**Background**

A company that runs robotics courses in schools owns its machines, lends them to classes and repairs them in its own workshop. It needs a small tracked robot chassis that drives and steers on two tracks, carries a Wi-Fi controller and takes the pupils' own equipment on top. Volume is 2,000 a year.

**Goals**

- Carry 2 kg on the company's existing top plates. These fix with four M3 screws, 46 mm apart along the robot and 130 mm across, on 30 mm spacers.
- With that load: 0.25 m/s on a level floor, a 10° ramp, and turning on the spot on carpet.
- Straddle objects 12 mm high.
- Report the travel of each track and drive up to 16 hobby servos.
- Survive a jammed track and cells put in the wrong way round.
- Survive being picked up, loaded, by one end of the frame.
- Any failed item exchanged within 20 minutes with hand tools. Spares for everyday damage should cost cents.

**Constraints**

- Fits a 230 × 220 × 120 mm storage tray without the top plate.
- Under 1 kg without cells.
- Runs on two 18650 cells in series, 7.4 V nominal, which the schools stock and charge separately. Rated draw is about 32 W.
- The controller takes add-on boards with the Arduino Uno R3 header layout. It is programmed through a USB type B lead whose plug body is up to 11.5 mm high.
- Indoor use on dry, dusty classroom floors.
- Cost aim: €75 each without cells, with at most €25,000 for tooling.
- The maker is a general light-engineering firm with its own machine shop and assembly benches. Its regular suppliers cover castings, plastics, sheet metal, wire goods, printing, fasteners, finishing and electronics.

The designer's answer:

**What the loads come to**

At the limits the robot weighs 1 kg, plus 0.1 kg of cells and 2 kg of payload: 3.1 kg, or 30 N. I take rolling drag as 15 % of weight, 4.5 N.

- Ramp: 30 × sin 10° + 4.5 = 9.7 N, or 4.9 N per track.
- Turn on carpet, friction 0.8, weight spread evenly, track length and gauge both about 142 mm: 0.8 × 30 / 4 + 2.25 = 8.3 N per track. This case governs.
- Crossing a sill: half the weight, 15 N, on one wheel of each side.
- Turning with 15 N on one wheel: 0.8 × 15 = 12 N sideways at the floor.
- Lifting: 30 N at the end of one rail.

**Choices that fix the layout**

| Question | Chosen | Alternative, and why it loses |
|---|---|---|
| Track | Pinned plastic links | One-piece rubber belt: one cut scraps the belt, while a link and pin are a cheap spare |
| Motor places | One at each end, on opposite sides | Both at one end: two 69 mm motors need 138 mm between the side plates, and the robot becomes 249 mm wide |
| Frame | Two rails, two cross bars, bolted-on side units | Folded tub: a bent wall scraps the whole tub, and thin sheet needs inserts for the top plate's screws |
| Gear ratio | 75:1 | 30:1: about 0.12 N m at the same current, where 0.21 is needed. 150:1: about 0.16 m/s |

The top plate's pattern puts the rails 130 mm apart. The far side is the near side turned half round, so both sides use the same pieces. Boards stand at one end and cells at the other.

**Sprocket size, ground clearance and speed**

The link pitch is 7.9 mm. Twenty teeth give a pitch radius of 25.25 mm and put the axles 28.8 mm above the floor. The lowest thing between the tracks is the cable tie round the motor, 13.2 mm below the axle, which leaves 15.6 mm. Seventeen teeth would leave 11.8 mm, too little.

The carpet turn needs 8.3 N × 25.25 mm = 0.21 N m. The motor is rated at 0.29 N m. It runs free at 123 rpm on two cells, and one turn lays 158 mm of track: 0.32 m/s. Drag on the level takes off about 10 rpm, leaving 0.30 m/s.

**Keeping the track on and tight**

Each free wheel is two 47 mm discs, 17 mm apart. Two guide horns on every link run between them with 0.6 mm at each side. The sprocket's two toothed discs stand 28 mm apart and push on bare hinge knuckles. The teeth end 1.4 mm short of the tread's top, so they never touch the floor.

There are 56 links a side. The idler's axle slides 4 mm in a slot, which takes up 8 mm of track: one whole link. There is no spring or suspension; indoor floors don't call for them.

**Carrying the wheels out from the frame**

One bracket per side joins the side plate to the rail. Each wheel's middle lies 28 mm outboard of the plate's middle, so 15 N up and 12 N sideways at an end wheel twist the plate with 15 × 28 + 12 × 28.8 = 766 N mm over 56 mm. At 3 mm thick it turns about 0.4°; at 2 mm it would turn over 1°. Steel plates would be stiffer, but the pair would add about 150 g and use up the mass limit.

Milled shoulders on the bracket locate the rail and the plate, so track alignment doesn't depend on screw clearance. A spring pin beside each cross bar screw keeps the frame square when the tracks pull against each other.

The free wheels turn on two 4 × 7 × 2.5 mm flanged ball bearings each. The sprocket hangs on the motor's own shaft: 15 N at 27 mm from the boss, with 12 N sideways at the floor, puts 0.75 N m on a plain bush. An outboard bearing would need a second plate outside the track. Bush wear stays open: the motor is exchangeable, but its maker must confirm this load, or that plate goes in.

**Pieces, and what each process asks**

| Piece | Material | Process | Demand on the shape |
|---|---|---|---|
| Rail | 6063-T6 | saw, mill | stock bar, 12 × 6 |
| Bracket | 6063-T6 | saw, mill | stock angle, 35 × 35 × 5 |
| Cross bar, side plate | 6061-T6 | laser | flat, 3 mm |
| Toothed discs | 5052-H32 | laser | flat, 2 mm |
| Wheel disc | 5052-H32 | stamp, ream | webs wider than the sheet |
| Hub | 6061-T6 | turn, mill | worked from both ends |
| Axle | stainless 303 | turn | tapped at both ends |
| Track link | PA6 | injection mould | parts in the plane of the pins, one slide |
| Track pin | stainless 304 | cold head | wire with a small head |
| Boards | FR4 | etch, solder | Uno outline |

The tooling limit decides where dies are bought. Links run to 224,000 a year and plain wheel discs to 16,000, so they get tools. Each kind of toothed disc runs to 4,000 and stays on the laser.

**Current, jams and wrong cells**

Full load is 2.4 A for the motors, 1.55 A for the servo converter and 0.45 A for the controller: 4.4 A, or 32.6 W at 7.4 V, behind a resettable fuse that holds 5 A. At the 5.7 V cut-off the converters take 2.6 A and the total is 5.0 A, which leaves no margin, so a larger fuse is needed. Each motor has a bridge that limits it to its rated 1.2 A, which still gives 0.29 N m. In a jam, 1.2² × 2 Ω = 2.9 W heats the winding until the controller sees the encoder standing and stops the motor. Classes write that program and it may never do so; a limit of 1.5 A would then leave 4.5 W in the winding. Two transistors back to back block reversed cells.

The board stack stands on 11 mm standoffs, so a USB plug 11.5 mm high passes 0.45 mm above the rail. The folded encoder leads are tied to the motors; the four motor wires are tied together on their way up to the shield. The supply leads run past the far bracket and up to the shield.

**Building and mending it**

1. Pin and screw rails and cross bars together; fit the cell holder and board stack.
2. Build each side unit (plate, bracket, axles, motor) on the bench and screw it under its rail. This comes before the tracks, which leave only 7 mm below the screw heads.
3. Fit sprockets and free wheels, then the tracks; tension the idlers; lay and tie the wires.

A track opens when a pin on the upper run is punched out from inside, above the side plate's edge. To change a motor, the workshop opens the track, takes off the sprocket and the middle wheel, and unscrews the side unit from its rail: the motor has only 10 mm to draw back, and its shaft is 14.5 mm long. The idler's screw has only 10 mm between its head and the opposite motor, so the workshop needs a shortened key.

**Check against the brief**

The model below still lacks room for the servos' wires under a top plate, and its boards lack the fuse, transistors, converters and Wi-Fi module. Both must be settled before release.

| Target | Verdict |
|---|---|
| 2 kg on the top plates | Fit met: M3 holes at 46 × 130 mm; boards end 23 mm above the rails, and the spacers are 30 mm. Life of the motors' bushes to be tested. The power switch, which is the only stop, lies at the boards' end of the frame and faces outward, 14 mm below the plate, where a finger reaches it under any plate; upright it would have 6 mm above it, and a finger won't go into that. Room under the plate missed for the servos' wires: a servo plug is about 14 mm long and would end 13.2 + 2.5 + 14 = 29.7 mm above the rail, which leaves its wires no room: may the spacers be 40 mm where a plate covers the servo pins, and come off with it? Left on the rails, whose tops are 83 mm above the floor, they would end at 83 + 40 = 123 mm, too high for the tray. |
| 0.25 m/s loaded | Met by calculation at the cells' nominal 7.4 V, 0.30 m/s. Below about 6.3 V the robot no longer reaches 0.25 m/s, and at the 5.7 V cut-off for flat cells it does (123 × 5.7 / 7.4 − 10) × 0.158 / 60 = 0.22 m/s. The buyer must say whether that will do; if not, the cut-off rises to 6.3 V |
| 10° ramp | Torque met, 0.12 of 0.29 N m; grip of nylon treads to be tested |
| Turn on carpet | Torque met for evenly spread weight, 0.21 of 0.29 N m. Missed if the end wheels bear it all, (0.8 × 30 / 2 + 2.25) × 0.02525 = 0.36 N m, so the middle wheels must sit lower; to be tested with the motors limited to 1.2 A |
| 12 mm obstacle | Met, 15.6 mm |
| Travel signal, 16 servos | Met for the connections: an encoder on each motor, 16 servo outputs. The servos share 2 A at 5 V, so all 16 can't work hard at once; the buyer must say how many should, and more needs a larger converter |
| Jammed track | Current limited to the motor's rated 1.2 A; the motor also relies on the controller's program, which classes write; to be tested. That rating is for a turning motor, so the test must hold one still with no program to stop it; if it overheats, the shield needs its own cut-out |
| Reversed cells | Blocked by the two transistors; to be tested |
| Lifted by one end | Met at the rail, about 30 MPa at its bracket screw hole, or 90 with a threefold notch at the thread, where 6063-T6 yields at about 170; whole frame to be tested |
| 20-minute repair | To be tested; the motor is the slowest |
| Tray | Met: about 201 × 193 × 106 mm, or 207 mm long with both idlers slid right out |
| Under 1 kg | Met by estimate, 0.8 to 0.9 kg |
| Two cells, about 32 W | Met, 32.6 W |
| Uno add-on boards | Met for one board, and the motor shield is that board; a second can't be stacked on it until it has Uno sockets of its own, and would then cover the servo pins; whether pupils need that is still to be asked. One mounting hole is moved 1.2 mm to clear its nut, so a standard Uno controller won't bolt straight on |
| USB plug | Met at nominal sizes, with only 0.45 mm to spare; to be tested with the largest plug |
| Dusty floors | To be tested; the gearboxes aren't sealed |
| Cost, tooling and price of spares | Not costed; quotes are needed before release. Stock sections, laser-cut toothed discs, shared left and right pieces, and tools for only the links, pins and plain discs serve it |

design.py (build123d, millimetres) builds the pieces and their assembly, and ends with product, the parts list, where each made piece names the folder of its shop programs. Its other words: bodies: what moves as one, the first standing still; joins: how the copies of a body hold; joints: a tree, each at 0 in the pose drawn; loops: pins that close a linkage; couples: gears, screws, belts and cables; rolls: how it runs on the floor; cables: drawn only; order: each copy with the way it comes from, and how far; show: about six seconds of the product at work; along: threaded on before the wire is fixed; carries: the load of its use; yearly: how many are made in a year; spec: the ratings, loads, sizes and flows of such a product; drives: what moves each axis; tools: tool points with their payload. Part 1 of 2:

FILE: design.py
"""Mini tracked tank robot chassis: an open aluminium frame on two link tracks, with a Wi-Fi controller and a motor shield."""
import math

from build123d import *


M2, M3, M4 = 2, 3, 4
M3_CLEAR, M4_CLEAR = 3.4, 4.5
TAP_DRILL, DRILL_POINT, REAM_STOCK = {M2: 1.6, M3: 2.5, M4: 3.3}, 118, 0.1
THREAD_PITCH = {M2: 0.4, M3: 0.5, M4: 0.7}
LEAD_IN, END_CHAMFER = 0.3, 0.4
SET_SCREW_L, NUT_H, LOCK_NUT_H, SUNK_HEAD_D, WASHER_T = 4, 2.4, 4, 5.5, 0.3
UP = (Align.CENTER, Align.CENTER, Align.MIN)
DOWN = (Align.CENTER, Align.CENTER, Align.MAX)


def polar(r, degrees):
    return r * math.cos(math.radians(degrees)), r * math.sin(math.radians(degrees))


# Track link. x runs from its own pin to the next, y toward the tread, z outboard from the middle of the wheels.
PITCH, LINKS, TEETH = 7.9, 56, 20
KNUCKLE_R, KNUCKLE_GAP = 1.4, 0.25
TREAD_H, TREAD_TOP, TREAD_FOOT = 3.9, (-0.6, 1.4), 2.5
TRACK_IN, TRACK_OUT = -17, 26
LEAD_KNUCKLES = [(TRACK_IN, -12.4), (-7.7, -3), (3, 7.7), (12.4, 17.6), (22, 24.4)]
TRAIL_KNUCKLES = [(a[1] + KNUCKLE_GAP, b[0] - KNUCKLE_GAP) for a, b in zip(LEAD_KNUCKLES, LEAD_KNUCKLES[1:])]
WEB_IN, WINDOW = -13.3, (13.3, 17)
TAB = (1.9, 6.1)
RIB_W, RIB_H, RIB_SPLAY = 0.8, 1.1, 0.7
TREAD_NOTCHES, CLEAT, CLEAT_SIZE = (-3, 7.7), (4.2, 10.6), (1.2, 2.4, 4.6)
HORN_Z, HORN_H, HORN_FOOT, HORN_TIP = 5.6, 4.6, (4.4, 4.6), (1.6, 2)
HORN_CORE_H, HORN_CORE, HORN_CORE_TIP = 3.4, (2.6, 2.8), (1.1, 1.4)
PIN_D, LEAD_BORE, TRAIL_BORE = 1, 1.05, 1.2
TRAIL_BORE_X = PITCH - 0.06  # the play lies on the side that isn't pulled, so that the loop has under half a link of slack
PIN_KNURL_D, PIN_KNURL_L, PIN_HEAD_D, PIN_HEAD_H, PIN_L = 1.15, 2.2, 1.7, 0.4, 41
TOOTH_ANGLE = 360 / TEETH
PITCH_R = PITCH / 2 / math.sin(math.radians(TOOTH_ANGLE / 2))
RUN_H = PITCH_R * math.cos(math.radians(TOOTH_ANGLE / 2))  # the pins of the straight runs, from the axles

# Running gear. Sizes that end in _Y are measured outward from the robot's middle.
WHEELBASE = (LINKS - TEETH) / 2 * PITCH
SPROCKET_X, ROAD_X, IDLER_X = WHEELBASE / 2, -3.5, -WHEELBASE / 2
AXLE_Z, WHEEL_Y = RUN_H + TREAD_H, 70.5
DISC_D, DISC_T = 47, 2
SPOKE_R, RIM_R, SPOKE_GAP, SPOKE_FILLET = 11.3, 18.5, 70, 1
WHEEL_GAP, WHEEL_SCREW_R, WHEEL_MARK_R = 17, 8.5, 16.5
SPROCKET_GAP, SPROCKET_SCREW_R, SPROCKET_MARK_R = 28, 10, 18.5
MARK_D, DISC_HOLE_D, SEAT_LEAD_IN = 3, 3.2, 0.2
TIP_R, SEAT_R, FLANK_ANGLE = 27.4, 1.55, 40
SPACER_AF, SPACER_THREAD = 4.7, 8
BEARING_BORE, BEARING_D, BEARING_W, FLANGE_D, FLANGE_W, INNER_RING_D = 4, 7, 2.5, 8.2, 0.6, 4.8  # MF74ZZ
SEAT_D = BEARING_D - 0.01  # N7, a light press on the MF74 bearing
WHEEL_HALF, SPROCKET_HALF = WHEEL_GAP / 2 + DISC_T, SPROCKET_GAP / 2 + DISC_T

# Frame
FRAME_W, RAIL_Z = 136, AXLE_Z + 42
RAIL_L, RAIL_H, RAIL_T = 180, 12, 6
RAIL_STEP_X, RAIL_STEP, RAIL_CHAMFER = 69, 2.5, 2.5
RAIL_HOLES_X, RAIL_HOLE_Z, RAIL_HOLE_D, RAIL_HOLE_SINK = (63, 72), 5.2, 5, 6.2
DECK_HOLE_X = 23
RAIL_THREAD, RAIL_DRILL = 7, 9
RAIL_Y = (FRAME_W - RAIL_T) / 2
SHEET_T = 3
BAR_X, BAR_W = 47.5, 20
BAR_EYE_D, BAR_HOLE_D, BAR_HOLE_Y, BAR_MOUNT = 10, 6, 36.7, (6.5, 35)
BAR_EAR_R, BAR_EAR_FILLET = 4.7, 2  # an ear gives the standoff at the bar's edge a whole seat and a closed hole
FRAME_PIN_X, FRAME_PIN_D, FRAME_PIN_L, FRAME_PIN_WALL = 5.5, 3, 10, 0.6  # an ISO 8752 pin beside each cross bar screw keeps the frame square
RAIL_PINS_X, RAIL_PIN_DRILL = (BAR_X - FRAME_PIN_X, BAR_X + FRAME_PIN_X), 8  # either rail fits either side
ANGLE_LEG, ANGLE_T = 35, 5  # the bracket's stock, an equal angle
BRACKET_L, BRACKET_W, BRACKET_WALLS = 30, 31, (SHEET_T, 4)  # the walls under the rail and behind the side plate
BRACKET_H = ANGLE_LEG - ANGLE_T + BRACKET_WALLS[0]
BRACKET_STEP = 1  # the rail and the side plate each lie against a shoulder, which sets the track's toe and pitch
BRACKET_SCREW_X, BRACKET_SCREW_DROP = 7, 27.5
BRACKET_HOLE_X, BRACKET_HOLE_AT, BRACKET_HOLE_D = 9, 11.5, 5.5
BRACKET_Y = FRAME_W / 2 - BRACKET_W
BRACKET_HOLES = [[(BRACKET_HOLE_X, BRACKET_HOLE_AT, BRACKET_HOLE_D), (BRACKET_SCREW_X, at, d)] for at, d in ((RAIL_Y - BRACKET_Y, M3_CLEAR), (BRACKET_SCREW_DROP, M4))]
PLATE_Y, PLATE_SCREW_Z = BRACKET_Y + BRACKET_WALLS[1], RAIL_Z - BRACKET_SCREW_DROP - AXLE_Z
PLATE_ENDS, PLATE_BELOW, PLATE_ABOVE, PLATE_CHAMFER = (IDLER_X - 7.5, SPROCKET_X + 13), 11.5, 19, 2.5
IDLER_SLOT = (-3, 1)  # the idler's travel takes up one whole link; a stub key reaches its screw
RAIL_SHOULDER, PLATE_SHOULDER = BRACKET_W - RAIL_T, RAIL_Z - AXLE_Z - PLATE_ABOVE  # on the bracket, from its heel and from the rail's underside
PAYLOAD_KG = 2

# Axle of a free wheel
AXLE_D, JOURNAL_D, AXLE_FLOAT, AXLE_CHAMFER = 6, BEARING_BORE - 0.01, 0.4, 0.15
AXLE_SHOULDER = WHEEL_Y - WHEEL_HALF - FLANGE_W - PLATE_Y - SHEET_T
AXLE_L = AXLE_SHOULDER + 2 * (WHEEL_HALF + FLANGE_W) + AXLE_FLOAT
AXLE_THREADS = {M3: (LEAD_IN, 7, 9), M2: (0.2, 4.8, 6.2)}  # lead-in, depth of thread and of hole

# 25 mm gearmotor: 4 mm D shaft, 7 mm boss, two M3 at 17
GEARBOX_D, GEARBOX_L, CAN_D, CAN_L, ENCODER_BOARD_T, CAP_D, CAP_L = 25, 23, 24.4, 31, 1.6, 26, 13.5
SHAFT_D, SHAFT_FLAT, SHAFT_L, SHAFT_FLAT_L = 4, 3.5, 14.5, 10
BOSS_D, BOSS_H, MOTOR_SCREW_X, MOTOR_THREAD = 7, 2.5, 8.5, 4
GEARBOX_SEAMS, MOTOR_PLUG = (4, 18.5), (14, 4.5, 7)
MODULE, PINION_TEETH, GEAR_TEETH, GEAR_W, STAGE_PITCH, GEAR_PIN_D = 0.2, 17, 50, 3.2, 3.6, 1.5
SLEEVE_T, BUSH_PLAY, MESH_PLAY = 0.6, 0.02, 0.05
PINION_R, GEAR_R = MODULE * PINION_TEETH / 2, MODULE * GEAR_TEETH / 2
STAGES_Z = [-GEARBOX_SEAMS[0] - 0.2 - GEAR_W - n * STAGE_PITCH for n in range(4)]  # from the output back to the rotor
GEAR_PINS = [polar(PINION_R + GEAR_R, angle) for angle in (30, 90, 150)]
# The brushed motor in its can
CAN_T, END_BELL_T, AIR_GAP, ROTOR_SHAFT_D, ROTOR_L = 1, 2, 0.3, 2, 46.5
ARMATURE_D, ARMATURE_L, ARMATURE_Z, POLE_W, POLE_SHOE_T, COIL_T, COMMUTATOR_D, COMMUTATOR_L = 16, 16, -36, 2.4, 1.2, 1.6, 5, 6

# Hub
HUB_D, HUB_Y = 10, PLATE_Y + SHEET_T + 1
HUB_L = WHEEL_Y + SPROCKET_GAP / 2 - HUB_Y
HUB_BORE_L, HUB_BORE_DRILL, HUB_THREAD, HUB_DRILL = 12, 13, 15.5, 18
SET_SCREW_Z, SET_SCREWS = 5, {0: SHAFT_FLAT - SHAFT_D / 2, 90: SHAFT_D / 2}  # their angles, and the radius at which each meets the shaft
HUB_FLAT, HUB_FLAT_FROM = 4, 9  # drives the inner toothed disc
HUB_PLAY, HUB_ANGLE = 0.1, -60

# Cell holder for two 18650 cells, 18.4 x 65, which the user puts in
HOLDER_L, HOLDER_W, HOLDER_H, HOLDER_END, HOLDER_SIDE_H, HOLDER_RIB_H = 76, 41, 19, 2, 17.5, 10
CELL_PITCH, CELL_Z, CELL_ROOM, LINK_WIRE_D = 20, 11.6, 18.6, 0.8
HOLDER_AT = Pos(BAR_X + BAR_MOUNT[0], BAR_MOUNT[1] - CELL_PITCH / 2, RAIL_Z)
HOLDER_SCREW_Z = CELL_Z - CELL_ROOM / 2 - 0.5  # the heads lie clear of the cells' sleeves; lock nuts keep the screws at 0.1 N m, which the floor bears
HOLDER_RIB_END = (14, 6, 11)  # the middle rib rises at each end: its height there, and where its slope begins and ends
HOLDER_GATE_D, HOLDER_GATE_Z = 2.5, 6

# Boards, in their own coordinates: outline, holes and headers of the Arduino Uno R3, at 2.54 pitch
BOARD_T, GRID, BOARD_HOLE_D, LEAD_HOLE_D = 1.6, 2.54, 3.2, 1
USB_PIN_HOLE_D, USB_LEG_HOLE_D, PH_HOLE_D, SWITCH_HOLE_D, TERMINAL_HOLE_D, JACK_SLOT = 0.9, 2.3, 0.75, 0.9, 1.3, (3, 1)
UNO_OUTLINE = [(0, 0), (66.04, 0), (66.04, 2.54), (68.58, 5.08), (68.58, 37.85), (66.04, 40.39), (66.04, 51.82), (64.52, 53.34), (0, 53.34)]
POSTS = [(14, 50.8), (66.04, 35.56)]  # the first lies 1.2 further from its header than the Uno's, so that the nut clears it
UNO_HOLES = [*POSTS, (13.97, 2.54), (66.04, 7.62)]
UNO_HEADERS = {"power": ((36.83, 2.54), 8), "analog": ((57.15, 2.54), 6), "high": ((30.226, 50.8), 10), "low": ((54.61, 50.8), 8)}
PIN_GRIP = 0.6  # the way of a header pin through its bar and between a socket's springs
HEADER_BAR, HEADER_PIN, HEADER_OUT, HEADER_TAIL, SOCKET_H, JUMPER_H = 2.54, 0.64, 6, 3, 8.5, 6.8
POST_H, POST_STUD, POST_THREAD = 11, 6, 7
USB_AT, JACK_AT = (8.7, 38.1), (11.9, 7.6)
USB_SHELL, USB_BACK = (16.5, 12, 10.9), 1.5
USB_PINS, USB_LEGS = [(x, y) for x in (0, -2) for y in (-1.25, 1.25)], [(-4.71, y) for y in (-6.02, 6.02)]
JACK_TABS = [((0, 0), 90), ((-6, 0), 90), ((-3, -4.7), 0)]
ENCODER_SOCKETS, PH_PITCH, PH_H = [(37, 21.2), (28, 21.2)], 2, 8  # JST PH, under the controller
TERMINAL_PITCH, TERMINAL_WIRE_Z = 5, 3.3
SUPPLY_TERMINAL, MOTOR_TERMINAL = Location((4.2, 19.8), -90), Location((64.2, 19.8), 90)
DRIVERS_AT = [(53, 24.5), (53, 33)]
SERVO_BLOCKS = [(x, 10.16) for x in (17.2, 28.2, 41.9, 53.1)]
JUMPER_AT, SENSOR_SOCKET_AT, POWER_SWITCH_AT, RESET_AT = (12.3, 22.5), (60.2, 41.5), (21.5, 5.8), (6, 38.8)
SWITCH_W, SWITCH_PINS, RESET_LEGS = 5.8, [(x, y) for y in (-3.25, -0.75) for x in (-2, 0, 2)], [(x, y) for y in (-2.25, 2.25) for x in (-3.7, 3.7)]
RESET_STUDS, RESET_STUD_D = (4.2, 4.2, 2, 2), 1
CONTROLLER_AT = Pos(BAR_MOUNT[0] - BAR_X, BAR_MOUNT[1], RAIL_Z + POST_H) * Rot(0, 0, -90) * Pos(-POSTS[0][0], -POSTS[0][1])
BAR_EAR = (BAR_MOUNT[0] + POSTS[1][1] - POSTS[0][1], BAR_MOUNT[1] + POSTS[0][0] - POSTS[1][0])
BAR_HOLDER_HOLE = (BAR_MOUNT[0], CELL_PITCH - BAR_MOUNT[1])
SHIELD_AT = CONTROLLER_AT * Pos(0, 0, BOARD_T + SOCKET_H + HEADER_BAR)

# Drive. The motor gives 0.29 N m at 1.2 A and 0.93 at its stall of 4.5 A; each bridge mirrors a share of its current into a resistor, and chops it at the reference.
VOLTS, MOTOR_RATED, MOTOR_STALL = 7.4, (1.2, 0.29), (4.5, 0.93)
REFERENCE_VOLTS, SENSE_OHMS, SENSE_SHARE = 3.3, 1740, 0.001575
LIMIT_AMPS = REFERENCE_VOLTS / SENSE_OHMS / SENSE_SHARE
PEAK_TORQUE = MOTOR_RATED[1] + (LIMIT_AMPS - MOTOR_RATED[0]) * (MOTOR_STALL[1] - MOTOR_RATED[1]) / (MOTOR_STALL[0] - MOTOR_RATED[0])

# Wiring
POWER_WIRE_D, SIGNAL_WIRE_D, TIE_W, TIE_T, TIE_AT, TIE_TOP, BUNDLE_D = 1.3, 1, 2.5, 1, 28, 15.6, 3.6


def make_rail():
    with BuildPart() as rail:
        Box(RAIL_L, RAIL_T, RAIL_H, align=UP)
        with Locations(*[(s * (RAIL_L / 2 + RAIL_STEP_X) / 2, 0, RAIL_H) for s in (-1, 1)]):
            Box(RAIL_L / 2 - RAIL_STEP_X, RAIL_T, RAIL_STEP, align=DOWN, mode=Mode.SUBTRACT)
        chamfer([e for e in rail.edges().filter_by(Axis.Y).group_by(Axis.Z)[1] if abs(e.center().X) > RAIL_STEP_X + 1], RAIL_CHAMFER)
        for side in (Plane.XZ.offset(RAIL_T / 2), Plane.XZ.offset(-RAIL_T / 2).reverse()):
            with Locations(*[Location(side.shift_origin((s * x, side.origin.Y, RAIL_HOLE_Z))) for s in (-1, 1) for x in RAIL_HOLES_X]):
                CounterSinkHole(RAIL_HOLE_D / 2, RAIL_HOLE_SINK / 2, RAIL_T, 90)
        with Locations(*[(s * DECK_HOLE_X, 0, RAIL_H) for s in (-1, 1)], *[Location((s * x, 0, 0), (180, 0, 0)) for s in (-1, 1) for x in (BRACKET_SCREW_X, BAR_X)]):
            add(tapped(M3, LEAD_IN, RAIL_THREAD, RAIL_DRILL), mode=Mode.SUBTRACT)
        with Locations(*[Location((s * x, 0, 0), (180, 0, 0)) for s in (-1, 1) for x in RAIL_PINS_X]):
            add(blind_hole(FRAME_PIN_D, RAIL_PIN_DRILL), mode=Mode.SUBTRACT)
    return rail.part


def blind_hole(d, drilled):
    """The room of a drilled hole that runs down from z = 0, with its lead-in and drill point."""
    with BuildPart(mode=Mode.PRIVATE) as hole:
        with BuildSketch(Plane.XZ):
            Polygon((0, 0), (d / 2 + LEAD_IN, 0), (d / 2, -LEAD_IN), (d / 2, -drilled), (0, -drilled - d / 2 / math.tan(math.radians(DRILL_POINT / 2))), align=None)
        revolve(axis=Axis.Z)
    return hole.part


def tapped(d, lead_in, thread, drilled):
    """The room of a blind tapped hole that runs down from z = 0: lead-in, thread, core hole and drill point."""
    core = TAP_DRILL[d] / 2
    with BuildPart(mode=Mode.PRIVATE) as hole:
        with BuildSketch(Plane.XZ):
            Polygon((0, 0), (d / 2 + lead_in, 0), (d / 2, -lead_in), (d / 2, -thread), (core, -thread), (core, -drilled), (0, -drilled - core / math.tan(math.radians(DRILL_POINT / 2))), align=None)
        revolve(axis=Axis.Z)
    return hole.part


def make_cross_bar():
    with BuildPart() as bar:
        with BuildSketch() as outline:
            Rectangle(BAR_W, FRAME_W)
            with Locations(BAR_EAR):
                Circle(BAR_EAR_R)
            fillet([v for v in outline.vertices() if abs(v.Y) < RAIL_Y], BAR_EAR_FILLET)
            Circle(BAR_EYE_D / 2, mode=Mode.SUBTRACT)
            with GridLocations(0, 2 * BAR_HOLE_Y, 1, 2):
                Circle(BAR_HOLE_D / 2, mode=Mode.SUBTRACT)
            with Locations(*[(x, s * y) for s in (-1, 1) for x, y in ((0, RAIL_Y), BAR_MOUNT)], BAR_EAR, BAR_HOLDER_HOLE):
                Circle(M3_CLEAR / 2, mode=Mode.SUBTRACT)
            with Locations((FRAME_PIN_X, -RAIL_Y), (FRAME_PIN_X, RAIL_Y)):
                Circle(FRAME_PIN_D / 2, mode=Mode.SUBTRACT)
        extrude(amount=SHEET_T)
    return bar.part


def make_bracket():
    """An angle along x: the leg along y has the rail's seat at z = 0, the leg along z has the side plate's seat on its inner face."""
    with BuildPart() as bracket:
        with BuildSketch(Plane.YZ):
            with Locations((0, -BRACKET_STEP)):
                Rectangle(BRACKET_W, BRACKET_STEP + BRACKET_WALLS[0], align=Align.MIN)
            Rectangle(ANGLE_T, BRACKET_H, align=Align.MIN)
            with Locations((RAIL_SHOULDER, -ANGLE_T)):
                Rectangle(ANGLE_LEG, ANGLE_T, align=Align.MIN, mode=Mode.SUBTRACT)
            with Locations((BRACKET_WALLS[1], PLATE_SHOULDER)):
                Rectangle(ANGLE_T, ANGLE_LEG, align=Align.MIN, mode=Mode.SUBTRACT)
        extrude(amount=BRACKET_L / 2, both=True)
        for leg, holes in zip((Plane.XY, Plane.XZ), BRACKET_HOLES):
            with BuildSketch(leg):
                for x, at, d in holes:
                    with Locations((-x, at), (x, at)):
                        Circle(d / 2)
            extrude(amount=ANGLE_T, both=True, mode=Mode.SUBTRACT)
    return bracket.part


def make_side_plate():
    with BuildPart() as plate:
        with BuildSketch() as outline:
            with Locations((PLATE_ENDS[0], -PLATE_BELOW)):
                Rectangle(PLATE_ENDS[1] - PLATE_ENDS[0], PLATE_BELOW + PLATE_ABOVE, align=Align.MIN)
            chamfer(outline.vertices(), PLATE_CHAMFER)
            with Locations((SPROCKET_X, 0)):
                Circle((BOSS_D + 0.2) / 2, mode=Mode.SUBTRACT)
            with Locations((IDLER_X + sum(IDLER_SLOT) / 2, 0)):
                SlotCenterToCenter(IDLER_SLOT[1] - IDLER_SLOT[0], M3_CLEAR, mode=Mode.SUBTRACT)
            with Locations((ROAD_X, 0), (SPROCKET_X - MOTOR_SCREW_X, 0), (SPROCKET_X + MOTOR_SCREW_X, 0)):
                Circle(M3_CLEAR / 2, mode=Mode.SUBTRACT)
            with Locations(*[(s * BRACKET_SCREW_X, PLATE_SCREW_Z) for s in (-1, 1)]):
                Circle(M4_CLEAR / 2, mode=Mode.SUBTRACT)
        extrude(amount=SHEET_T)
    return plate.part


def disc_openings(screw_r, mark_r):
    """Three curved windows, three screw holes, and the hole by which two discs are lined up."""
    with BuildSketch() as window:
        Circle(RIM_R)
        Circle(SPOKE_R, mode=Mode.SUBTRACT)
        Polygon((0, 0), *[polar(2 * RIM_R, s * SPOKE_GAP / 2) for s in (-1, 1)], align=None, mode=Mode.INTERSECT)
        fillet([v for v in window.vertices() if abs(v.Y) > 1], SPOKE_FILLET)
    with BuildSketch() as openings:
        with PolarLocations(0, 3, 60):
            add(window.sketch)
        with PolarLocations(screw_r, 3):
            Circle(DISC_HOLE_D / 2)
        with Locations((mark_r, 0)):
            Circle(MARK_D / 2)
    return openings.sketch


def make_wheel_disc():
    openings = disc_openings(WHEEL_SCREW_R, WHEEL_MARK_R)
    with BuildPart() as disc:
        with BuildSketch():
            Circle(DISC_D / 2)
            add(openings, mode=Mode.SUBTRACT)
        extrude(amount=DISC_T)
        with Locations((0, 0, DISC_T)):
            CounterSinkHole(SEAT_D / 2, BEARING_D / 2 + SEAT_LEAD_IN, counter_sink_angle=90)
    return disc.part


def tooth_corners():
    """The outline of a toothed disc as (x, y, radius): a round seat for each knuckle, straight flanks and round tips."""
    half_gap, half_tip = math.radians(FLANK_ANGLE), math.radians(FLANK_ANGLE - TOOTH_ANGLE / 2)
    root = PITCH_R - SEAT_R / math.sin(half_gap)
    tip = root * math.sin(half_gap) / math.sin(half_tip)
    tip_round = (tip - TIP_R) / (1 / math.sin(half_tip) - 1)
    return [(*polar(r, (k + turn) * TOOTH_ANGLE), radius) for k in range(TEETH) for r, turn, radius in ((root, 0, SEAT_R), (tip, 0.5, tip_round))]


def toothed_disc(centre_hole):
    corners, openings = tooth_corners(), disc_openings(SPROCKET_SCREW_R, SPROCKET_MARK_R)
    with BuildPart() as disc:
        with BuildSketch() as blank:
            Polygon(*[c[:2] for c in corners], align=None)
            fillet([v for v in blank.vertices() if Vector(v).length > TIP_R], corners[1][2])
            fillet([v for v in blank.vertices() if Vector(v).length < PITCH_R - SEAT_R], SEAT_R)
            add([openings, centre_hole], mode=Mode.SUBTRACT)
        extrude(amount=DISC_T)
    return disc.part


def make_outer_toothed_disc():
    return toothed_disc(Circle(M4_CLEAR / 2))


def make_inner_toothed_disc():
    with BuildSketch() as d_hole:
        Circle(HUB_D / 2 + HUB_PLAY)
        with Locations(polar(HUB_FLAT + HUB_PLAY, HUB_ANGLE)):
            Rectangle(HUB_D, HUB_D, rotation=HUB_ANGLE, align=(Align.MIN, Align.CENTER), mode=Mode.SUBTRACT)
    return toothed_disc(d_hole.sketch)


def make_hub():
    """The motor's shaft enters at z = 0; the first set screw and the flat look toward +x."""
    with BuildPart() as hub:
        Cylinder(HUB_D / 2, HUB_L, align=UP)
        chamfer(hub.edges().filter_by(GeomType.CIRCLE), END_CHAMFER)
        with BuildSketch(Plane.XZ):  # H7 bore for the 4 mm motor shaft
            r, drill = SHAFT_D / 2, SHAFT_D / 2 - REAM_STOCK
            Polygon((0, 0), (r + LEAD_IN, 0), (r, LEAD_IN), (r, HUB_BORE_L), (drill, HUB_BORE_L), (drill, HUB_BORE_DRILL), (0, HUB_BORE_DRILL + drill / math.tan(math.radians(DRILL_POINT / 2))), align=None)
        revolve(axis=Axis.Z, mode=Mode.SUBTRACT)
        with Locations((0, 0, HUB_L)):
            add(tapped(M4, LEAD_IN, HUB_THREAD, HUB_DRILL), mode=Mode.SUBTRACT)
        with Locations(*[Rot(0, 0, angle) * Location((0, 0, SET_SCREW_Z), (0, 90, 0)) for angle in SET_SCREWS]):
            Cylinder(M3 / 2, HUB_D, align=UP, mode=Mode.SUBTRACT)
        with Locations((HUB_FLAT, 0, HUB_FLAT_FROM)):
            Box(HUB_D, HUB_D, HUB_L, align=(Align.MIN, Align.CENTER, Align.MIN), mode=Mode.SUBTRACT)
    return hub.part


def axle_profile():
    """(radius, z) from the side plate outward. The shoulder is chamfered so that it touches the bearing's inner ring only."""
    r, land, j, c = AXLE_D / 2, INNER_RING_D / 2, JOURNAL_D / 2, AXLE_CHAMFER
    return [(r - c, 0), (r, c), (r, AXLE_SHOULDER - r + land), (land, AXLE_SHOULDER), (j, AXLE_SHOULDER), (j, AXLE_L - c), (j - c, AXLE_L)]


def make_axle():
    with BuildPart() as axle:
        with BuildSketch(Plane.XZ):
            Polygon((0, 0), *axle_profile(), (0, AXLE_L), align=None)
        revolve(axis=Axis.Z)
        with Locations(Rot(180, 0, 0)):
            add(tapped(M3, *AXLE_THREADS[M3]), mode=Mode.SUBTRACT)
        with Locations((0, 0, AXLE_L)):
            add(tapped(M2, *AXLE_THREADS[M2]), mode=Mode.SUBTRACT)
    return axle.part


def make_track_link():
    near, far = KNUCKLE_R + KNUCKLE_GAP, PITCH - KNUCKLE_R - KNUCKLE_GAP  # the plate lies between the neighbours' knuckles
    last, pin_end = LEAD_KNUCKLES[-1]
    with BuildPart() as link:
        with BuildSketch(Plane.XY.offset(TRACK_IN)):  # tread bar
            Polygon((-KNUCKLE_R, 0), (TREAD_FOOT, 0), (TREAD_TOP[1], TREAD_H), (TREAD_TOP[0], TREAD_H), align=None)
        extrude(amount=pin_end - TRACK_IN)
        with BuildSketch(Plane.ZY):  # its ends fall to the knuckles, and it is notched twice
            Polygon((TRACK_IN, 0), (pin_end, 0), (pin_end, KNUCKLE_R), (pin_end - 1.2, TREAD_H - 0.9), (pin_end - 4, TREAD_H), (TRACK_IN + 2, TREAD_H), (TRACK_IN, KNUCKLE_R), align=None)
            with Locations(*[(z, TREAD_H) for z in TREAD_NOTCHES]):
                Trapezoid(1.6, 1, 60, rotation=180, mode=Mode.SUBTRACT)
        extrude(amount=PITCH, both=True, mode=Mode.INTERSECT)
        for z0, z1 in ((TRACK_IN, WEB_IN), WINDOW):  # the teeth of the two discs bear on the bare knuckles here
            with Locations((KNUCKLE_R, 0, z0)):
                Box(PITCH, 2 * TREAD_H, z1 - z0, align=(Align.MIN, Align.CENTER, Align.MIN), mode=Mode.SUBTRACT)
        for x0, x1, z0, z1 in ((0, far, WEB_IN, WINDOW[0]), (0, far, WINDOW[1], last), (0, TAB[1], last, pin_end), (*TAB, pin_end, TRACK_OUT), *[(far, PITCH, *k) for k in TRAIL_KNUCKLES]):
            with Locations((x0, 0, z0)):  # plate, tab and the necks of the knuckles
                Box(x1 - x0, KNUCKLE_R, z1 - z0, align=(Align.MIN, Align.MAX, Align.MIN))
        for x, knuckles in ((0, LEAD_KNUCKLES), (PITCH, TRAIL_KNUCKLES)):
            for z0, z1 in knuckles:
                with Locations((x, 0, z0)):
                    Cylinder(KNUCKLE_R, z1 - z0, align=UP)
        with BuildSketch(Plane.ZX):  # ribs, from the tread bar to each trailing knuckle, and round the tab
            for z0, z1 in TRAIL_KNUCKLES:
                for z, s in ((z0, 1), (z1, -1)):
                    Polygon((z - s * RIB_SPLAY, near), (z + s * (RIB_W - RIB_SPLAY), near), (z + s * RIB_W, far), (z + s * RIB_W, PITCH - RIB_W), (z, PITCH - RIB_W), (z, far), align=None)
            with Locations((TRACK_OUT, TAB[0])):
                Rectangle(RIB_W, TAB[1] - TAB[0], align=(Align.MAX, Align.MIN))
            for z0, z1 in LEAD_KNUCKLES[1:3]:
                with Locations((z0 - KNUCKLE_GAP, far)):
                    Rectangle(z1 - z0 + 2 * KNUCKLE_GAP, RIB_W, align=(Align.MIN, Align.MAX))
        extrude(amount=RIB_H)
        with Locations((CLEAT[0], 0, CLEAT[1])):
            Box(CLEAT_SIZE[0], CLEAT_SIZE[1], CLEAT_SIZE[2], align=(Align.CENTER, Align.MIN, Align.CENTER))
        for s in (-1, 1):  # guide horns, cored from the tread side
            for mode, steps in ((Mode.ADD, ((-KNUCKLE_R, HORN_FOOT), (-KNUCKLE_R - HORN_H, HORN_TIP))), (Mode.SUBTRACT, ((0, HORN_CORE), (-HORN_CORE_H, HORN_CORE_TIP)))):
                for y, (long, wide) in steps:
                    with BuildSketch(Plane.ZX.offset(y)):
                        with Locations((s * HORN_Z, PITCH / 2)):
                            Rectangle(wide, long)
                loft(mode=mode)
        for z0, z1 in TRAIL_KNUCKLES:  # room for the neighbour's knuckles
            with BuildSketch(Plane.XY.offset(z0 - KNUCKLE_GAP)):
                add(knuckle_room())
            extrude(amount=z1 - z0 + 2 * KNUCKLE_GAP, mode=Mode.SUBTRACT)
        for x, bore, end in ((0, LEAD_BORE, pin_end), (TRAIL_BORE_X, TRAIL_BORE, last)):
            with Locations((x, 0, TRACK_IN)):
                Cylinder(bore / 2, end - TRACK_IN, align=UP, mode=Mode.SUBTRACT)
    return link.part


def knuckle_room():
    r = KNUCKLE_R + KNUCKLE_GAP
    with BuildSketch(mode=Mode.PRIVATE) as room:
        Circle(r)
        with Locations((r, 0)):
            Rectangle(2 * r + 1, r + 1, align=Align.MAX)
        Rectangle(r + 1, r, align=(Align.MAX, Align.MIN))
    return room.sketch


def pin_profile():
    """(radius, z) of a track pin, from its tip to the top of its head, which bears at z = 0."""
    r, knurl = PIN_D / 2, PIN_KNURL_D / 2
    return [(r - 0.15, -PIN_L), (r, 0.3 - PIN_L), (r, -PIN_KNURL_L - 0.2), (knurl, -PIN_KNURL_L), (knurl, 0), (PIN_HEAD_D / 2, 0), (PIN_HEAD_D / 2, PIN_HEAD_H / 2), (PIN_HEAD_D / 2 - 0.2, PIN_HEAD_H)]


def make_track_pin():
    with BuildPart() as pin:
        with BuildSketch(Plane.XZ):
            Polygon((0, -PIN_L), *pin_profile(), (0, PIN_HEAD_H), align=None)
        revolve(axis=Axis.Z)
    return pin.part


def make_gearmotor():
    """Gearbox and can. The gearbox's face lies on z = 0, with the motor at -z."""
    r, can, back = GEARBOX_D / 2, CAN_D / 2, -GEARBOX_L - CAN_L
    seams = [p for z in GEARBOX_SEAMS for p in ((r, 0.2 - z), (r - 0.2, -z), (r, -0.2 - z))]
    with BuildPart() as motor:
        with BuildSketch(Plane.XZ):
            Polygon((0, BOSS_H), (BOSS_D / 2 - 0.3, BOSS_H), (BOSS_D / 2, BOSS_H - 0.3), (BOSS_D / 2, 0), (r - 0.3, 0), (r, -0.3), *seams, (r, -GEARBOX_L), (can - 0.8, -GEARBOX_L), (can, -GEARBOX_L - 0.8), (can, back), (0, back), align=None)
        revolve(axis=Axis.Z)
        gear_room = (r - SLEEVE_T, -GEARBOX_SEAMS[1], -GEARBOX_SEAMS[0])
        for radius, z0, z1 in ((SHAFT_D / 2 + BUSH_PLAY, -GEARBOX_SEAMS[0], BOSS_H), gear_room, (ROTOR_SHAFT_D / 2 + BUSH_PLAY, back, -GEARBOX_SEAMS[1]), (can - CAN_T, back + END_BELL_T, -GEARBOX_L - CAN_T)):
            with Locations((0, 0, z0)):
                Cylinder(radius, z1 - z0, align=UP, mode=Mode.SUBTRACT)
        with Locations(*[(*at, gear_room[1]) for at in GEAR_PINS]):
            Cylinder(GEAR_PIN_D / 2, gear_room[2] - gear_room[1], align=UP)
        with GridLocations(2 * MOTOR_SCREW_X, 0, 2, 1):
            Cylinder(M3 / 2, MOTOR_THREAD, align=DOWN, mode=Mode.SUBTRACT)
    return motor.part


def make_motor_shaft():
    with BuildPart() as shaft:
        with Locations((0, 0, STAGES_Z[0])):
            Cylinder(GEAR_R - MESH_PLAY, GEAR_W, align=UP)
            Cylinder(SHAFT_D / 2 - 0.005, SHAFT_L - STAGES_Z[0], align=UP)
        chamfer(shaft.edges().group_by(Axis.Z)[-1], 0.3)
        with Locations((SHAFT_FLAT - SHAFT_D / 2, 0, SHAFT_L)):
            Box(SHAFT_D, SHAFT_D, SHAFT_FLAT_L, align=(Align.MIN, Align.CENTER, Align.MAX), mode=Mode.SUBTRACT)
    return shaft.part


def make_gear_cluster():
    """A wheel, and above it the pinion of the next stage."""
    with BuildPart() as cluster:
        Cylinder(GEAR_R - MESH_PLAY, GEAR_W, align=UP)
        Cylinder(PINION_R, GEAR_W + STAGE_PITCH, align=UP)
        Hole(GEAR_PIN_D / 2 + BUSH_PLAY)
    return cluster.part


def make_rotor():
    """Shaft, pinion and a laminated armature of three poles."""
    with BuildPart() as rotor:
        with Locations((0, 0, STAGES_Z[-1] + GEAR_W)):
            Cylinder(PINION_R, GEAR_W, align=DOWN)
            Cylinder(ROTOR_SHAFT_D / 2, ROTOR_L, align=DOWN)
        with BuildSketch(Plane.XY.offset(ARMATURE_Z)):
            Circle(ARMATURE_D / 2)
            Circle(ARMATURE_D / 2 - POLE_SHOE_T, mode=Mode.SUBTRACT)
            with PolarLocations(ARMATURE_D / 2, 3, 60):
                Rectangle(4, 2, mode=Mode.SUBTRACT)
            with PolarLocations(0, 3):
                Rectangle(ARMATURE_D / 2 - POLE_SHOE_T / 2, POLE_W, align=(Align.MIN, Align.CENTER))
        extrude(amount=ARMATURE_L / 2, both=True)
    return rotor.part


def make_windings():
    """A coil round each pole, and the commutator."""
    with BuildPart() as windings:
        with Locations((0, 0, ARMATURE_Z)), PolarLocations(ARMATURE_D / 4, 3):
            Box(3.8, POLE_W + 2 * COIL_T, ARMATURE_L + 2 * COIL_T)
            Box(4, POLE_W, ARMATURE_L, mode=Mode.SUBTRACT)
        with Locations((0, 0, ARMATURE_Z - ARMATURE_L / 2 - COIL_T / 2)):
            Cylinder(COMMUTATOR_D / 2, COMMUTATOR_L, align=DOWN)
        Hole(ROTOR_SHAFT_D / 2, 2 * ROTOR_L)
    return windings.part


def make_field_magnets():
    with BuildPart() as magnets:
        with BuildSketch(Plane.XY.offset(ARMATURE_Z)):
            Circle(CAN_D / 2 - CAN_T)
            Circle(ARMATURE_D / 2 + AIR_GAP, mode=Mode.SUBTRACT)
            Rectangle(CAN_D, CAN_D / 3, mode=Mode.SUBTRACT)
        extrude(amount=ARMATURE_L / 2 + COIL_T, both=True)
    return magnets.part


def make_brushes():
    with BuildPart() as brushes:
        with Locations((0, 0, END_BELL_T - GEARBOX_L - CAN_L)), PolarLocations(COMMUTATOR_D / 2 + BUSH_PLAY, 2):
            Box(5, 2.5, 3.5, align=(Align.MIN, Align.CENTER, Align.MIN))
    return brushes.part


def make_encoder_board():
    with BuildPart() as board:
        with BuildSketch(Plane.XY.offset(-GEARBOX_L - CAN_L)):
            Circle(CAN_D / 2)
            Rectangle(MOTOR_PLUG[0] + 1, CAP_D / 2 + MOTOR_PLUG[1], align=(Align.CENTER, Align.MIN))
            Circle(ROTOR_SHAFT_D, mode=Mode.SUBTRACT)
        extrude(amount=-ENCODER_BOARD_T)
        with Locations((0, 0, -GEARBOX_L - CAN_L - ENCODER_BOARD_T)), PolarLocations(9, 2, -45, 180):
            Box(1.5, 4, 5, align=DOWN)  # two Hall sensors, a quarter turn apart
    return board.part


def make_motor_plug():
    """The six-way socket on the encoder board, with the lead's plug in it; the wires leave toward the gearbox."""
    with BuildPart() as plug:
        with Locations((0, CAP_D / 2, -GEARBOX_L - CAN_L)):
            Box(*MOTOR_PLUG, align=(Align.CENTER, Align.MIN, Align.MIN))
    return plug.part


def make_encoder_cap():
    with BuildPart() as cap:
        with Locations((0, 0, -GEARBOX_L - CAN_L - ENCODER_BOARD_T)):
            Cylinder(CAP_D / 2, CAP_L, align=DOWN)
            fillet(cap.edges().group_by(Axis.Z)[0], 1)
            Cylinder(CAP_D / 2 - 1.2, CAP_L - 1.2, align=DOWN, mode=Mode.SUBTRACT)
    return cap.part


def make_encoder_magnet():
    with BuildPart() as magnet:
        with Locations((0, 0, STAGES_Z[-1] + GEAR_W - ROTOR_L)):
            Cylinder(7, 4, align=UP)
            Cylinder(ROTOR_SHAFT_D / 2, 4, align=UP, mode=Mode.SUBTRACT)
    return magnet.part


def make_bearing_outer():
    """MF74ZZ: the flange seats on z = 0, and the shields lie a little below the faces."""
    with BuildPart() as ring:
        with Locations((0, 0, FLANGE_W)):
            Cylinder(FLANGE_D / 2, FLANGE_W, align=DOWN)
            Cylinder(BEARING_D / 2, BEARING_W, align=DOWN)
            Cylinder(INNER_RING_D / 2 + 0.03, BEARING_W, align=DOWN, mode=Mode.SUBTRACT)
        with Locations((0, 0, FLANGE_W), (0, 0, FLANGE_W - BEARING_W)):
            Cylinder(BEARING_D / 2 - 0.5, 0.5, mode=Mode.SUBTRACT)
    return ring.part


def make_bearing_inner():
    with BuildPart() as ring:
        with Locations((0, 0, FLANGE_W)):
            Cylinder(INNER_RING_D / 2, BEARING_W, align=DOWN)
        Hole(BEARING_BORE / 2)
    return ring.part


def make_spacer(length):
    with BuildPart() as spacer:
        with BuildSketch():
            RegularPolygon(SPACER_AF / 2, 6, major_radius=False, rotation=30)
        extrude(amount=length)
        with Locations((0, 0, 0), (0, 0, length - SPACER_THREAD)):
            Cylinder(M3 / 2, SPACER_THREAD, align=UP, mode=Mode.SUBTRACT)
    return spacer.part


def make_cap_screw(d, length):
    """ISO 4762."""
    head, key = {M3: (5.5, 2.5), M4: (7, 3)}[d]
    with BuildPart() as screw:
        Cylinder(head / 2, d, align=UP)
        Cylinder(d / 2, length, align=DOWN)
        rims = screw.edges().filter_by(GeomType.CIRCLE).sort_by(Axis.Z)
        chamfer([rims[0], rims[-1]], d / 10)
        with BuildSketch(Plane.XY.offset(d)):
            RegularPolygon(key / 2, 6, major_radius=False)
        extrude(amount=-0.55 * d, mode=Mode.SUBTRACT)
    return screw.part


def make_pan_screw(d, length):
    """ISO 7045."""
    with BuildPart() as screw:
        Cylinder(d, 0.8 * d, align=UP)
        fillet(screw.edges().group_by(Axis.Z)[-1], 0.42 * d)
        Cylinder(d / 2, length, align=DOWN)
        with Locations(*[Location((0, 0, 0.8 * d), (0, 0, a)) for a in (0, 90)]):
            Box(d, d / 4, d / 2, align=DOWN, mode=Mode.SUBTRACT)
    return screw.part


def make_sunk_screw(length):
    """ISO 7046, M3."""
    with BuildPart() as screw:
        Cone(M3 / 2, SUNK_HEAD_D / 2, (SUNK_HEAD_D - M3) / 2, align=DOWN)
        Cylinder(M3 / 2, length, align=DOWN)
        with PolarLocations(0, 2, 0, 180):
            Box(M3, M3 / 4, 1, align=DOWN, mode=Mode.SUBTRACT)
    return screw.part


def make_set_screw():
    """ISO 4026, M3."""
    with BuildPart() as screw:
        Cylinder(M3 / 2, SET_SCREW_L, align=DOWN)
        chamfer(screw.edges().group_by(Axis.Z)[0], 0.35)
        with BuildSketch():
            RegularPolygon(0.75, 6, major_radius=False)
        extrude(amount=-1.5, mode=Mode.SUBTRACT)
    return screw.part


def make_nut():
    """ISO 4032, M3."""
    with BuildPart() as nut:
        with BuildSketch():
            RegularPolygon(2.75, 6, major_radius=False)
            Circle(M3 / 2, mode=Mode.SUBTRACT)
        extrude(amount=NUT_H)
    return nut.part


def make_lock_nut():
    """ISO 10511, M3."""
    with BuildPart() as nut:
        Cone(2.6, 2.2, LOCK_NUT_H, align=UP)
        add(make_nut())
        Hole(M3 / 2)
    return nut.part


def make_washer():
    """ISO 7089, M2."""
    with BuildPart() as washer:
        Cylinder(2.5, WASHER_T, align=UP)
        Hole(1.1)
    return washer.part


def make_frame_pin():
    """ISO 8752, as fitted; its slot faces -y."""
    with BuildPart() as pin:
        Cylinder(FRAME_PIN_D / 2, FRAME_PIN_L, align=UP)
        chamfer(pin.edges().filter_by(GeomType.CIRCLE), FRAME_PIN_WALL / 2)
        Hole(FRAME_PIN_D / 2 - FRAME_PIN_WALL)
        Box(0.36, FRAME_PIN_D, FRAME_PIN_L, align=(Align.CENTER, Align.MAX, Align.MIN), mode=Mode.SUBTRACT)
    return pin.part


def make_holder_tray():
    inside, bays = HOLDER_L - 2 * HOLDER_END, [(s * CELL_PITCH / 2, CELL_Z) for s in (-1, 1)]
    with BuildPart() as tray:
        with BuildSketch(Plane.YZ) as trough:  # the side walls curl in over the cells
            Rectangle(HOLDER_W, HOLDER_SIDE_H, align=(Align.CENTER, Align.MIN))
            fillet(trough.vertices().group_by(Axis.Y)[-1], 5)
            with Locations(*bays):
                Circle(CELL_ROOM / 2, mode=Mode.SUBTRACT)
            with Locations((0, HOLDER_RIB_H)):
                Rectangle(HOLDER_W - 8, HOLDER_H, align=(Align.CENTER, Align.MIN), mode=Mode.SUBTRACT)
        extrude(amount=inside / 2, both=True)
        with BuildSketch(Plane.XZ):  # a finger notch in the middle, and a relief at each end
            with Locations((0, HOLDER_SIDE_H)):
                Trapezoid(25, 8, 72, rotation=180)
            with GridLocations(inside - 6, 0, 2, 1), Locations((0, HOLDER_SIDE_H)):
                SlotOverall(9, 5.5, rotation=90)
        extrude(amount=HOLDER_W, both=True, mode=Mode.SUBTRACT)
        with BuildSketch(Plane.XZ):
            high, flat, foot = HOLDER_RIB_END
            Polygon((inside / 2 - foot, HOLDER_RIB_H), (inside / 2, HOLDER_RIB_H), (inside / 2, high), (inside / 2 - flat, high), align=None)
            mirror(about=Plane.YZ)
        extrude(amount=(CELL_PITCH - CELL_ROOM) / 2, both=True)
        with Locations((inside / 2, 0, CELL_Z - LINK_WIRE_D / 2)):  # the slit for the wire from bay to bay
            Box(1.5 * LINK_WIRE_D, CELL_PITCH, HOLDER_H, align=(Align.MAX, Align.CENTER, Align.MIN), mode=Mode.SUBTRACT)
        with BuildSketch(Plane.YZ.offset(inside / 2), Plane.YZ.offset(-HOLDER_L / 2)) as end:
            Rectangle(HOLDER_W, HOLDER_H, align=(Align.CENTER, Align.MIN))
            fillet(end.vertices().group_by(Axis.Y)[-1], 3.5)
            with Locations(*bays):
                Circle(1.5, mode=Mode.SUBTRACT)
        extrude(amount=HOLDER_END)
        with Locations(*[Location((s * HOLDER_L / 2, y, z), (0, 90, 0)) for s in (-1, 1) for y, z in bays]):
            Cylinder(4, 1.4, mode=Mode.SUBTRACT)
        with Locations(Location((0, -HOLDER_W / 2, HOLDER_GATE_Z), (90, 0, 0))):  # the dimple of the mould's gate
            Cylinder(HOLDER_GATE_D / 2, 0.6, mode=Mode.SUBTRACT)
        with Locations((-HOLDER_L / 2, 0, 0)):  # the leads' way out
            Box(8, 4, 4.5, align=UP, mode=Mode.SUBTRACT)
        with Locations(*[(0, y, HOLDER_SCREW_Z) for y, z in bays]):
            CounterSinkHole(BOARD_HOLE_D / 2, SUNK_HEAD_D / 2, counter_sink_angle=90)
            Cylinder(SUNK_HEAD_D / 2, HOLDER_SCREW_Z, align=UP, mode=Mode.SUBTRACT)
    return tray.part


def make_holder_contacts():
    """Four rivets in the end walls; two of them clench a conical spring, and one spring's tail joins the two bays in series."""
    coil = Helix(pitch=3, height=12, radius=5, cone_angle=-12)
    with BuildPart() as spring:
        with BuildSketch(Plane(coil @ 0, z_dir=coil % 0)):
            Circle(LINK_WIRE_D / 2)
        sweep(path=coil, is_frenet=True)
        Cylinder(5.6, 0.5, align=DOWN)  # the flat end coils
    with BuildPart() as contacts:
        with Locations(*[Location((s * (HOLDER_L / 2 - HOLDER_END), y * CELL_PITCH / 2, CELL_Z), (0, -90 * s, 0)) for s in (-1, 1) for y in (-1, 1)]):
            Cylinder(3.6, 0.6, align=UP)
            Cylinder(1.8, 1.6, align=UP)
            Cylinder(1.5, HOLDER_END, align=DOWN)
            with Locations((0, 0, 0.7 - HOLDER_END)):
                Cylinder(2.6, 0.6, align=DOWN)
                Cylinder(1, 1, align=DOWN, mode=Mode.SUBTRACT)
        with PolarLocations(0, 2), Locations(Location((HOLDER_L / 2 - HOLDER_END - 0.5, -CELL_PITCH / 2, CELL_Z), (0, -90, 0))):
            add(spring.part)
        with Locations((HOLDER_L / 2 - HOLDER_END - LINK_WIRE_D / 2 - 0.05, 0, CELL_Z)):
            Cylinder(LINK_WIRE_D / 2, CELL_PITCH - 2, rotation=(90, 0, 0))
    return contacts.part


def make_post():
    """Male-female standoff, with its stud upward."""
    with BuildPart() as post:
        with BuildSketch():
            RegularPolygon(SPACER_AF / 2, 6, major_radius=False)
        extrude(amount=POST_H)
        Cylinder(M3 / 2, POST_H + POST_STUD, align=UP)
        chamfer(post.edges().group_by(Axis.Z)[-1], 0.3)
        Cylinder(M3 / 2, POST_THREAD, align=UP, mode=Mode.SUBTRACT)
    return post.part


def pin_grid(at, count, rows=1, pitch=GRID, angle=0):
    """The pins of a connector whose middle lies at `at`, row by row."""
    return [tuple((Location(at, angle) * Pos((n - (count - 1) / 2) * pitch, (k - (rows - 1) / 2) * pitch)).position)[:2] for k in range(rows) for n in range(count)]


def shifted(at, points):
    return [(at[0] + x, at[1] + y) for x, y in points]


def poles(terminal):
    return [terminal * Pos(x, 0) for x, y in pin_grid((0, 0), 4, pitch=TERMINAL_PITCH)]


def pole_pins(terminal):
    return [tuple(pole.position)[:2] for pole in poles(terminal)]


def spare_pads(at, count):
    """The row of free pads inside each header of the shield."""
    return pin_grid((at[0], at[1] + math.copysign(GRID, UNO_OUTLINE[-1][1] / 2 - at[1])), count)


def uno_board(holes, slots=()):
    with BuildPart() as board:
        with BuildSketch():
            Polygon(*UNO_OUTLINE, align=None)
            for d, places in {BOARD_HOLE_D: UNO_HOLES, **holes}.items():
                with Locations(*places):
                    Circle(d / 2, mode=Mode.SUBTRACT)
            for at, angle in slots:
                with Locations(at):
                    SlotOverall(*JACK_SLOT, rotation=angle, mode=Mode.SUBTRACT)
        extrude(amount=BOARD_T)
    return board.part


def make_controller_board():
    holes = {LEAD_HOLE_D: [p for at, n in UNO_HEADERS.values() for p in pin_grid(at, n)], USB_PIN_HOLE_D: shifted(USB_AT, USB_PINS), USB_LEG_HOLE_D: shifted(USB_AT, USB_LEGS),
             PH_HOLE_D: [p for at in ENCODER_SOCKETS for p in pin_grid(at, 4, pitch=PH_PITCH, angle=90)]}
    return uno_board(holes, [(shifted(JACK_AT, [at])[0], angle) for at, angle in JACK_TABS])

def make_shield_board():
    leads = [p for at, n in UNO_HEADERS.values() for p in pin_grid(at, n) + spare_pads(at, n)] + [p for at in SERVO_BLOCKS for p in pin_grid(at, 4, 3)]
    return uno_board({LEAD_HOLE_D: leads + pin_grid(JUMPER_AT, 4, angle=90) + pin_grid(SENSOR_SOCKET_AT, 4), SWITCH_HOLE_D: shifted(POWER_SWITCH_AT, SWITCH_PINS),
                      TERMINAL_HOLE_D: pole_pins(SUPPLY_TERMINAL) + pole_pins(MOTOR_TERMINAL)})


def make_header_bar(count, rows=1):
    with BuildPart() as bar:
        with BuildSketch():
            with GridLocations(GRID, 0, count, 1):
                RectangleRounded(GRID + 0.02, rows * GRID, 0.5)
            with GridLocations(GRID, GRID, count, rows):
                Rectangle(PIN_GRIP, PIN_GRIP, mode=Mode.SUBTRACT)
        extrude(amount=HEADER_BAR)
    return bar.part


def make_header_pins(count, rows=1):
    with BuildPart() as pins:
        with GridLocations(GRID, GRID, count, rows), Locations((0, 0, -HEADER_TAIL)):
            Box(HEADER_PIN, HEADER_PIN, HEADER_TAIL + HEADER_BAR + HEADER_OUT, align=UP)
    return pins.part


def socket_strip(count, high, tails):
    with BuildPart() as strip:
        Box(count * GRID, 2.5, high, align=UP)
        with GridLocations(GRID, 0, count, 1):
            if tails:
                Box(HEADER_PIN, 0.4, HEADER_TAIL, align=DOWN)
            with Locations((0, 0, high)):
                Box(PIN_GRIP, PIN_GRIP, HEADER_OUT + 0.5, align=DOWN, mode=Mode.SUBTRACT)
                Box(2 * HEADER_PIN, 2 * HEADER_PIN, 0.5, align=DOWN, mode=Mode.SUBTRACT)
    return strip.part


def make_socket(count):
    return socket_strip(count, SOCKET_H, True)


def make_jumper():
    return socket_strip(2, JUMPER_H, False)


def make_terminal_housing():
    """The wires enter from -y."""
    with BuildPart() as housing:
        with BuildSketch(Plane.YZ):
            Polygon((-3.8, 0), (3.8, 0), (3.8, 6), (2.4, 10), (-2.8, 10), (-3.8, 7), align=None)
        extrude(amount=2 * TERMINAL_PITCH, both=True)
        with GridLocations(TERMINAL_PITCH, 0, 4, 1):
            with Locations((0, 2.4, 1.2)):
                Box(3.8, 7, 4.8, align=(Align.CENTER, Align.MAX, Align.MIN), mode=Mode.SUBTRACT)
            with Locations((0, 0, 6)):
                Cylinder(1.9, 4, align=UP, mode=Mode.SUBTRACT)
            Cylinder(0.5, 1.2, align=UP, mode=Mode.SUBTRACT)
            with Locations((0, 2.4, 7.5)):  # a test window behind each screw
                Box(0.9, 2, 1.6, align=(Align.CENTER, Align.MIN, Align.MIN), mode=Mode.SUBTRACT)
        with GridLocations(TERMINAL_PITCH, 0, 3, 1):  # grooves between the poles, across the top and down the front
            with Locations((0, 0, 10)):
                Box(0.5, 8, 0.8, align=DOWN, mode=Mode.SUBTRACT)
            with Locations((0, -3.8, 0)):
                Box(0.4, 0.8, 6, align=UP, mode=Mode.SUBTRACT)
    return housing.part


def make_terminal_clamps():
    with BuildPart() as clamps:
        with GridLocations(TERMINAL_PITCH, 0, 4, 1):
            with Locations((0, -0.3, 1.2)):
                Box(3.8, 5.4, 4.8, align=UP)
            with Locations((0, 0, TERMINAL_WIRE_Z)):
                Box(2.6, 7, 2.6, mode=Mode.SUBTRACT)
            with Locations((0, 0, 1.2)):
                Cylinder(0.5, 4.2, align=DOWN)
            with Locations((0, 0, 6)):
                Cylinder(1.75, 2.6, align=UP)
            with Locations((0, 0, 8.6)):
                Box(4, 0.6, 1.4, mode=Mode.SUBTRACT)
    return clamps.part


def make_switch_body():
    """Its button points to +z, and its pins leave at a right angle, toward -y."""
    with BuildPart() as body:
        Box(SWITCH_W, SWITCH_W, 4, align=UP)
        with Locations((0, 0, 1.5)), GridLocations(SWITCH_W, 2, 2, 2):  # the catches that hold its top
            Box(0.6, 0.7, 1.5, align=UP, mode=Mode.SUBTRACT)
        with Locations(*[(x, -SWITCH_W / 2, -y) for x, y in SWITCH_PINS]):
            Box(0.6, HEADER_TAIL, 0.3, align=(Align.CENTER, Align.MAX, Align.CENTER))
    return body.part


def make_switch_top():
    with BuildPart() as top:
        with Locations((0, 0, 4)):
            Box(SWITCH_W, SWITCH_W, 3, align=UP)
            chamfer(top.edges().group_by(Axis.Z)[-1], 0.5)
            Box(3, 3.6, 5, align=UP)
            Box(2.2, 2.8, 7, align=UP)
    return top.part


def make_button_body():
    with BuildPart() as body:
        Box(6, 6, 3.5, align=UP)
        with Locations(*RESET_LEGS):
            Box(1.6, 0.7, 0.3, align=UP)
        with Locations((0, 0, 3.5)):
            Cylinder(1.75, 2.5, align=UP)
            with GridLocations(*RESET_STUDS):
                Cylinder(RESET_STUD_D / 2, 0.7, align=UP)
    return body.part


def make_button_cover():
    with BuildPart() as cover:
        with BuildSketch(Plane.XY.offset(3.5)):
            RectangleRounded(5.8, 5.8, 0.6)
            Circle(1.85, mode=Mode.SUBTRACT)
            with GridLocations(*RESET_STUDS):
                Circle(RESET_STUD_D / 2, mode=Mode.SUBTRACT)
        extrude(amount=0.3)
    return cover.part


def make_driver():
    """HSOP-8, with its heat pad on the board."""
    with BuildPart() as chip:
        Box(3.9, 4.9, 1.6, align=UP)
        chamfer(chip.edges().group_by(Axis.Z)[-1], 0.2)
        with GridLocations(0, GRID / 2, 1, 4):
            Box(6, 0.4, 0.25, align=UP)
            Box(4.8, 0.4, 0.9, align=UP)
    return chip.part


def make_usb_shell():
    """USB type B, with its mouth toward -x."""
    with BuildPart() as shell:
        with Locations((USB_BACK, 0, 0)):
            Box(*USB_SHELL, align=(Align.MAX, Align.CENTER, Align.MIN))
        with BuildSketch(Plane.YZ.offset(USB_BACK - USB_SHELL[0])) as mouth:
            with Locations((0, 5.6)):
                Rectangle(8.45, 7.78)
            chamfer(mouth.vertices().group_by(Axis.Y)[-1], 1.6)
        extrude(amount=9, mode=Mode.SUBTRACT)
        with Locations(*USB_PINS):
            Cylinder(0.32, HEADER_TAIL, align=DOWN)
        with Locations(*USB_LEGS), Locations((0, 0, 1)):
            Box(2, 0.4, HEADER_TAIL + 1, align=DOWN)
    return shell.part


def make_usb_tongue():
    with BuildPart() as tongue:
        with Locations((-6, 0, 5.6)):
            Box(8.3, 5.6, 3.2, align=(Align.MAX, Align.CENTER, Align.CENTER))
    return tongue.part


def make_jack_body():
    """Barrel socket 5.5 x 2.1, with its mouth toward -x."""
    with BuildPart() as body:
        with BuildSketch(Plane.YZ.offset(-13.7)):
            Rectangle(9, 10.9, align=(Align.CENTER, Align.MIN))
        extrude(amount=3.5)
        with BuildSketch(Plane.YZ.offset(-13.7)):
            Rectangle(9, 6.5, align=(Align.CENTER, Align.MIN))
            with Locations((0, 6.5)):
                Circle(4)
        extrude(amount=14.4)
        with Locations(Location((-13.7, 0, 6.5), (0, 90, 0))):
            Cylinder(3.2, 9.5, align=UP, mode=Mode.SUBTRACT)
    return body.part


def make_jack_contacts():
    with BuildPart() as contacts:
        with Locations(Location((-4.2, 0, 6.5), (0, -90, 0))):
            Cylinder(1, 8.5, align=UP)
        fillet(contacts.edges().group_by(Axis.X)[0], 0.6)
        with Locations(*[Location(at, angle) for at, angle in JACK_TABS]):
            Box(2.85, 0.4, HEADER_TAIL, align=DOWN)
        with Locations(JACK_TABS[-1][0]):
            Box(2.85, 0.4, 4, align=UP)
    return contacts.part


def make_encoder_socket():
    """JST PH, four ways, keyed by a slot in one wall."""
    with BuildPart() as socket:
        Box(9.9, 4.5, 6, align=UP)
        with Locations((0, 0, 1.5)):
            Box(8.7, 3.3, 6, align=UP, mode=Mode.SUBTRACT)
            Box(5, 3, 6, align=(Align.CENTER, Align.MIN, Align.MIN), mode=Mode.SUBTRACT)
        with GridLocations(PH_PITCH, 0, 4, 1):
            Box(0.5, 0.5, HEADER_TAIL, align=DOWN)
    return socket.part


def make_encoder_plug():
    with BuildPart() as plug:
        with Locations((0, 0, 1.5)):
            Box(8.7, 3.3, PH_H - 1.5, align=UP)
            Box(4.8, 2.2, PH_H - 1.5, align=(Align.CENTER, Align.MIN, Align.MIN))
    return plug.part


def make_motor_tie():
    """Drawn round the motor's can and the folded encoder wires on top of it."""
    with BuildPart() as tie:
        with BuildSketch():
            for grow, mode in ((TIE_T, Mode.ADD), (0, Mode.SUBTRACT)):
                Circle(CAN_D / 2 + grow, mode=mode)
                Polygon(polar(CAN_D / 2 + grow, 35), (4 + grow / 2, TIE_TOP + grow), (-4 - grow / 2, TIE_TOP + grow), polar(CAN_D / 2 + grow, 145), align=None, mode=mode)
        extrude(amount=TIE_W / 2, both=True)
        with Locations(Rot(0, 0, 170) * Pos(CAN_D / 2 + 0.3, 0)):
            Box(3.6, 5, 4.7, align=(Align.MIN, Align.CENTER, Align.CENTER))
    return tie.part


def make_wire_tie():
    with BuildPart() as tie:
        Cylinder(BUNDLE_D / 2 + TIE_T, TIE_W)
        with Locations((BUNDLE_D / 2 + 0.2, 0)):
            Box(3.6, 4.5, 4.2, align=(Align.MIN, Align.CENTER, Align.CENTER))
            Box(10, TIE_T, TIE_W, align=(Align.MIN, Align.CENTER, Align.CENTER))
        Hole(BUNDLE_D / 2)
    return tie.part
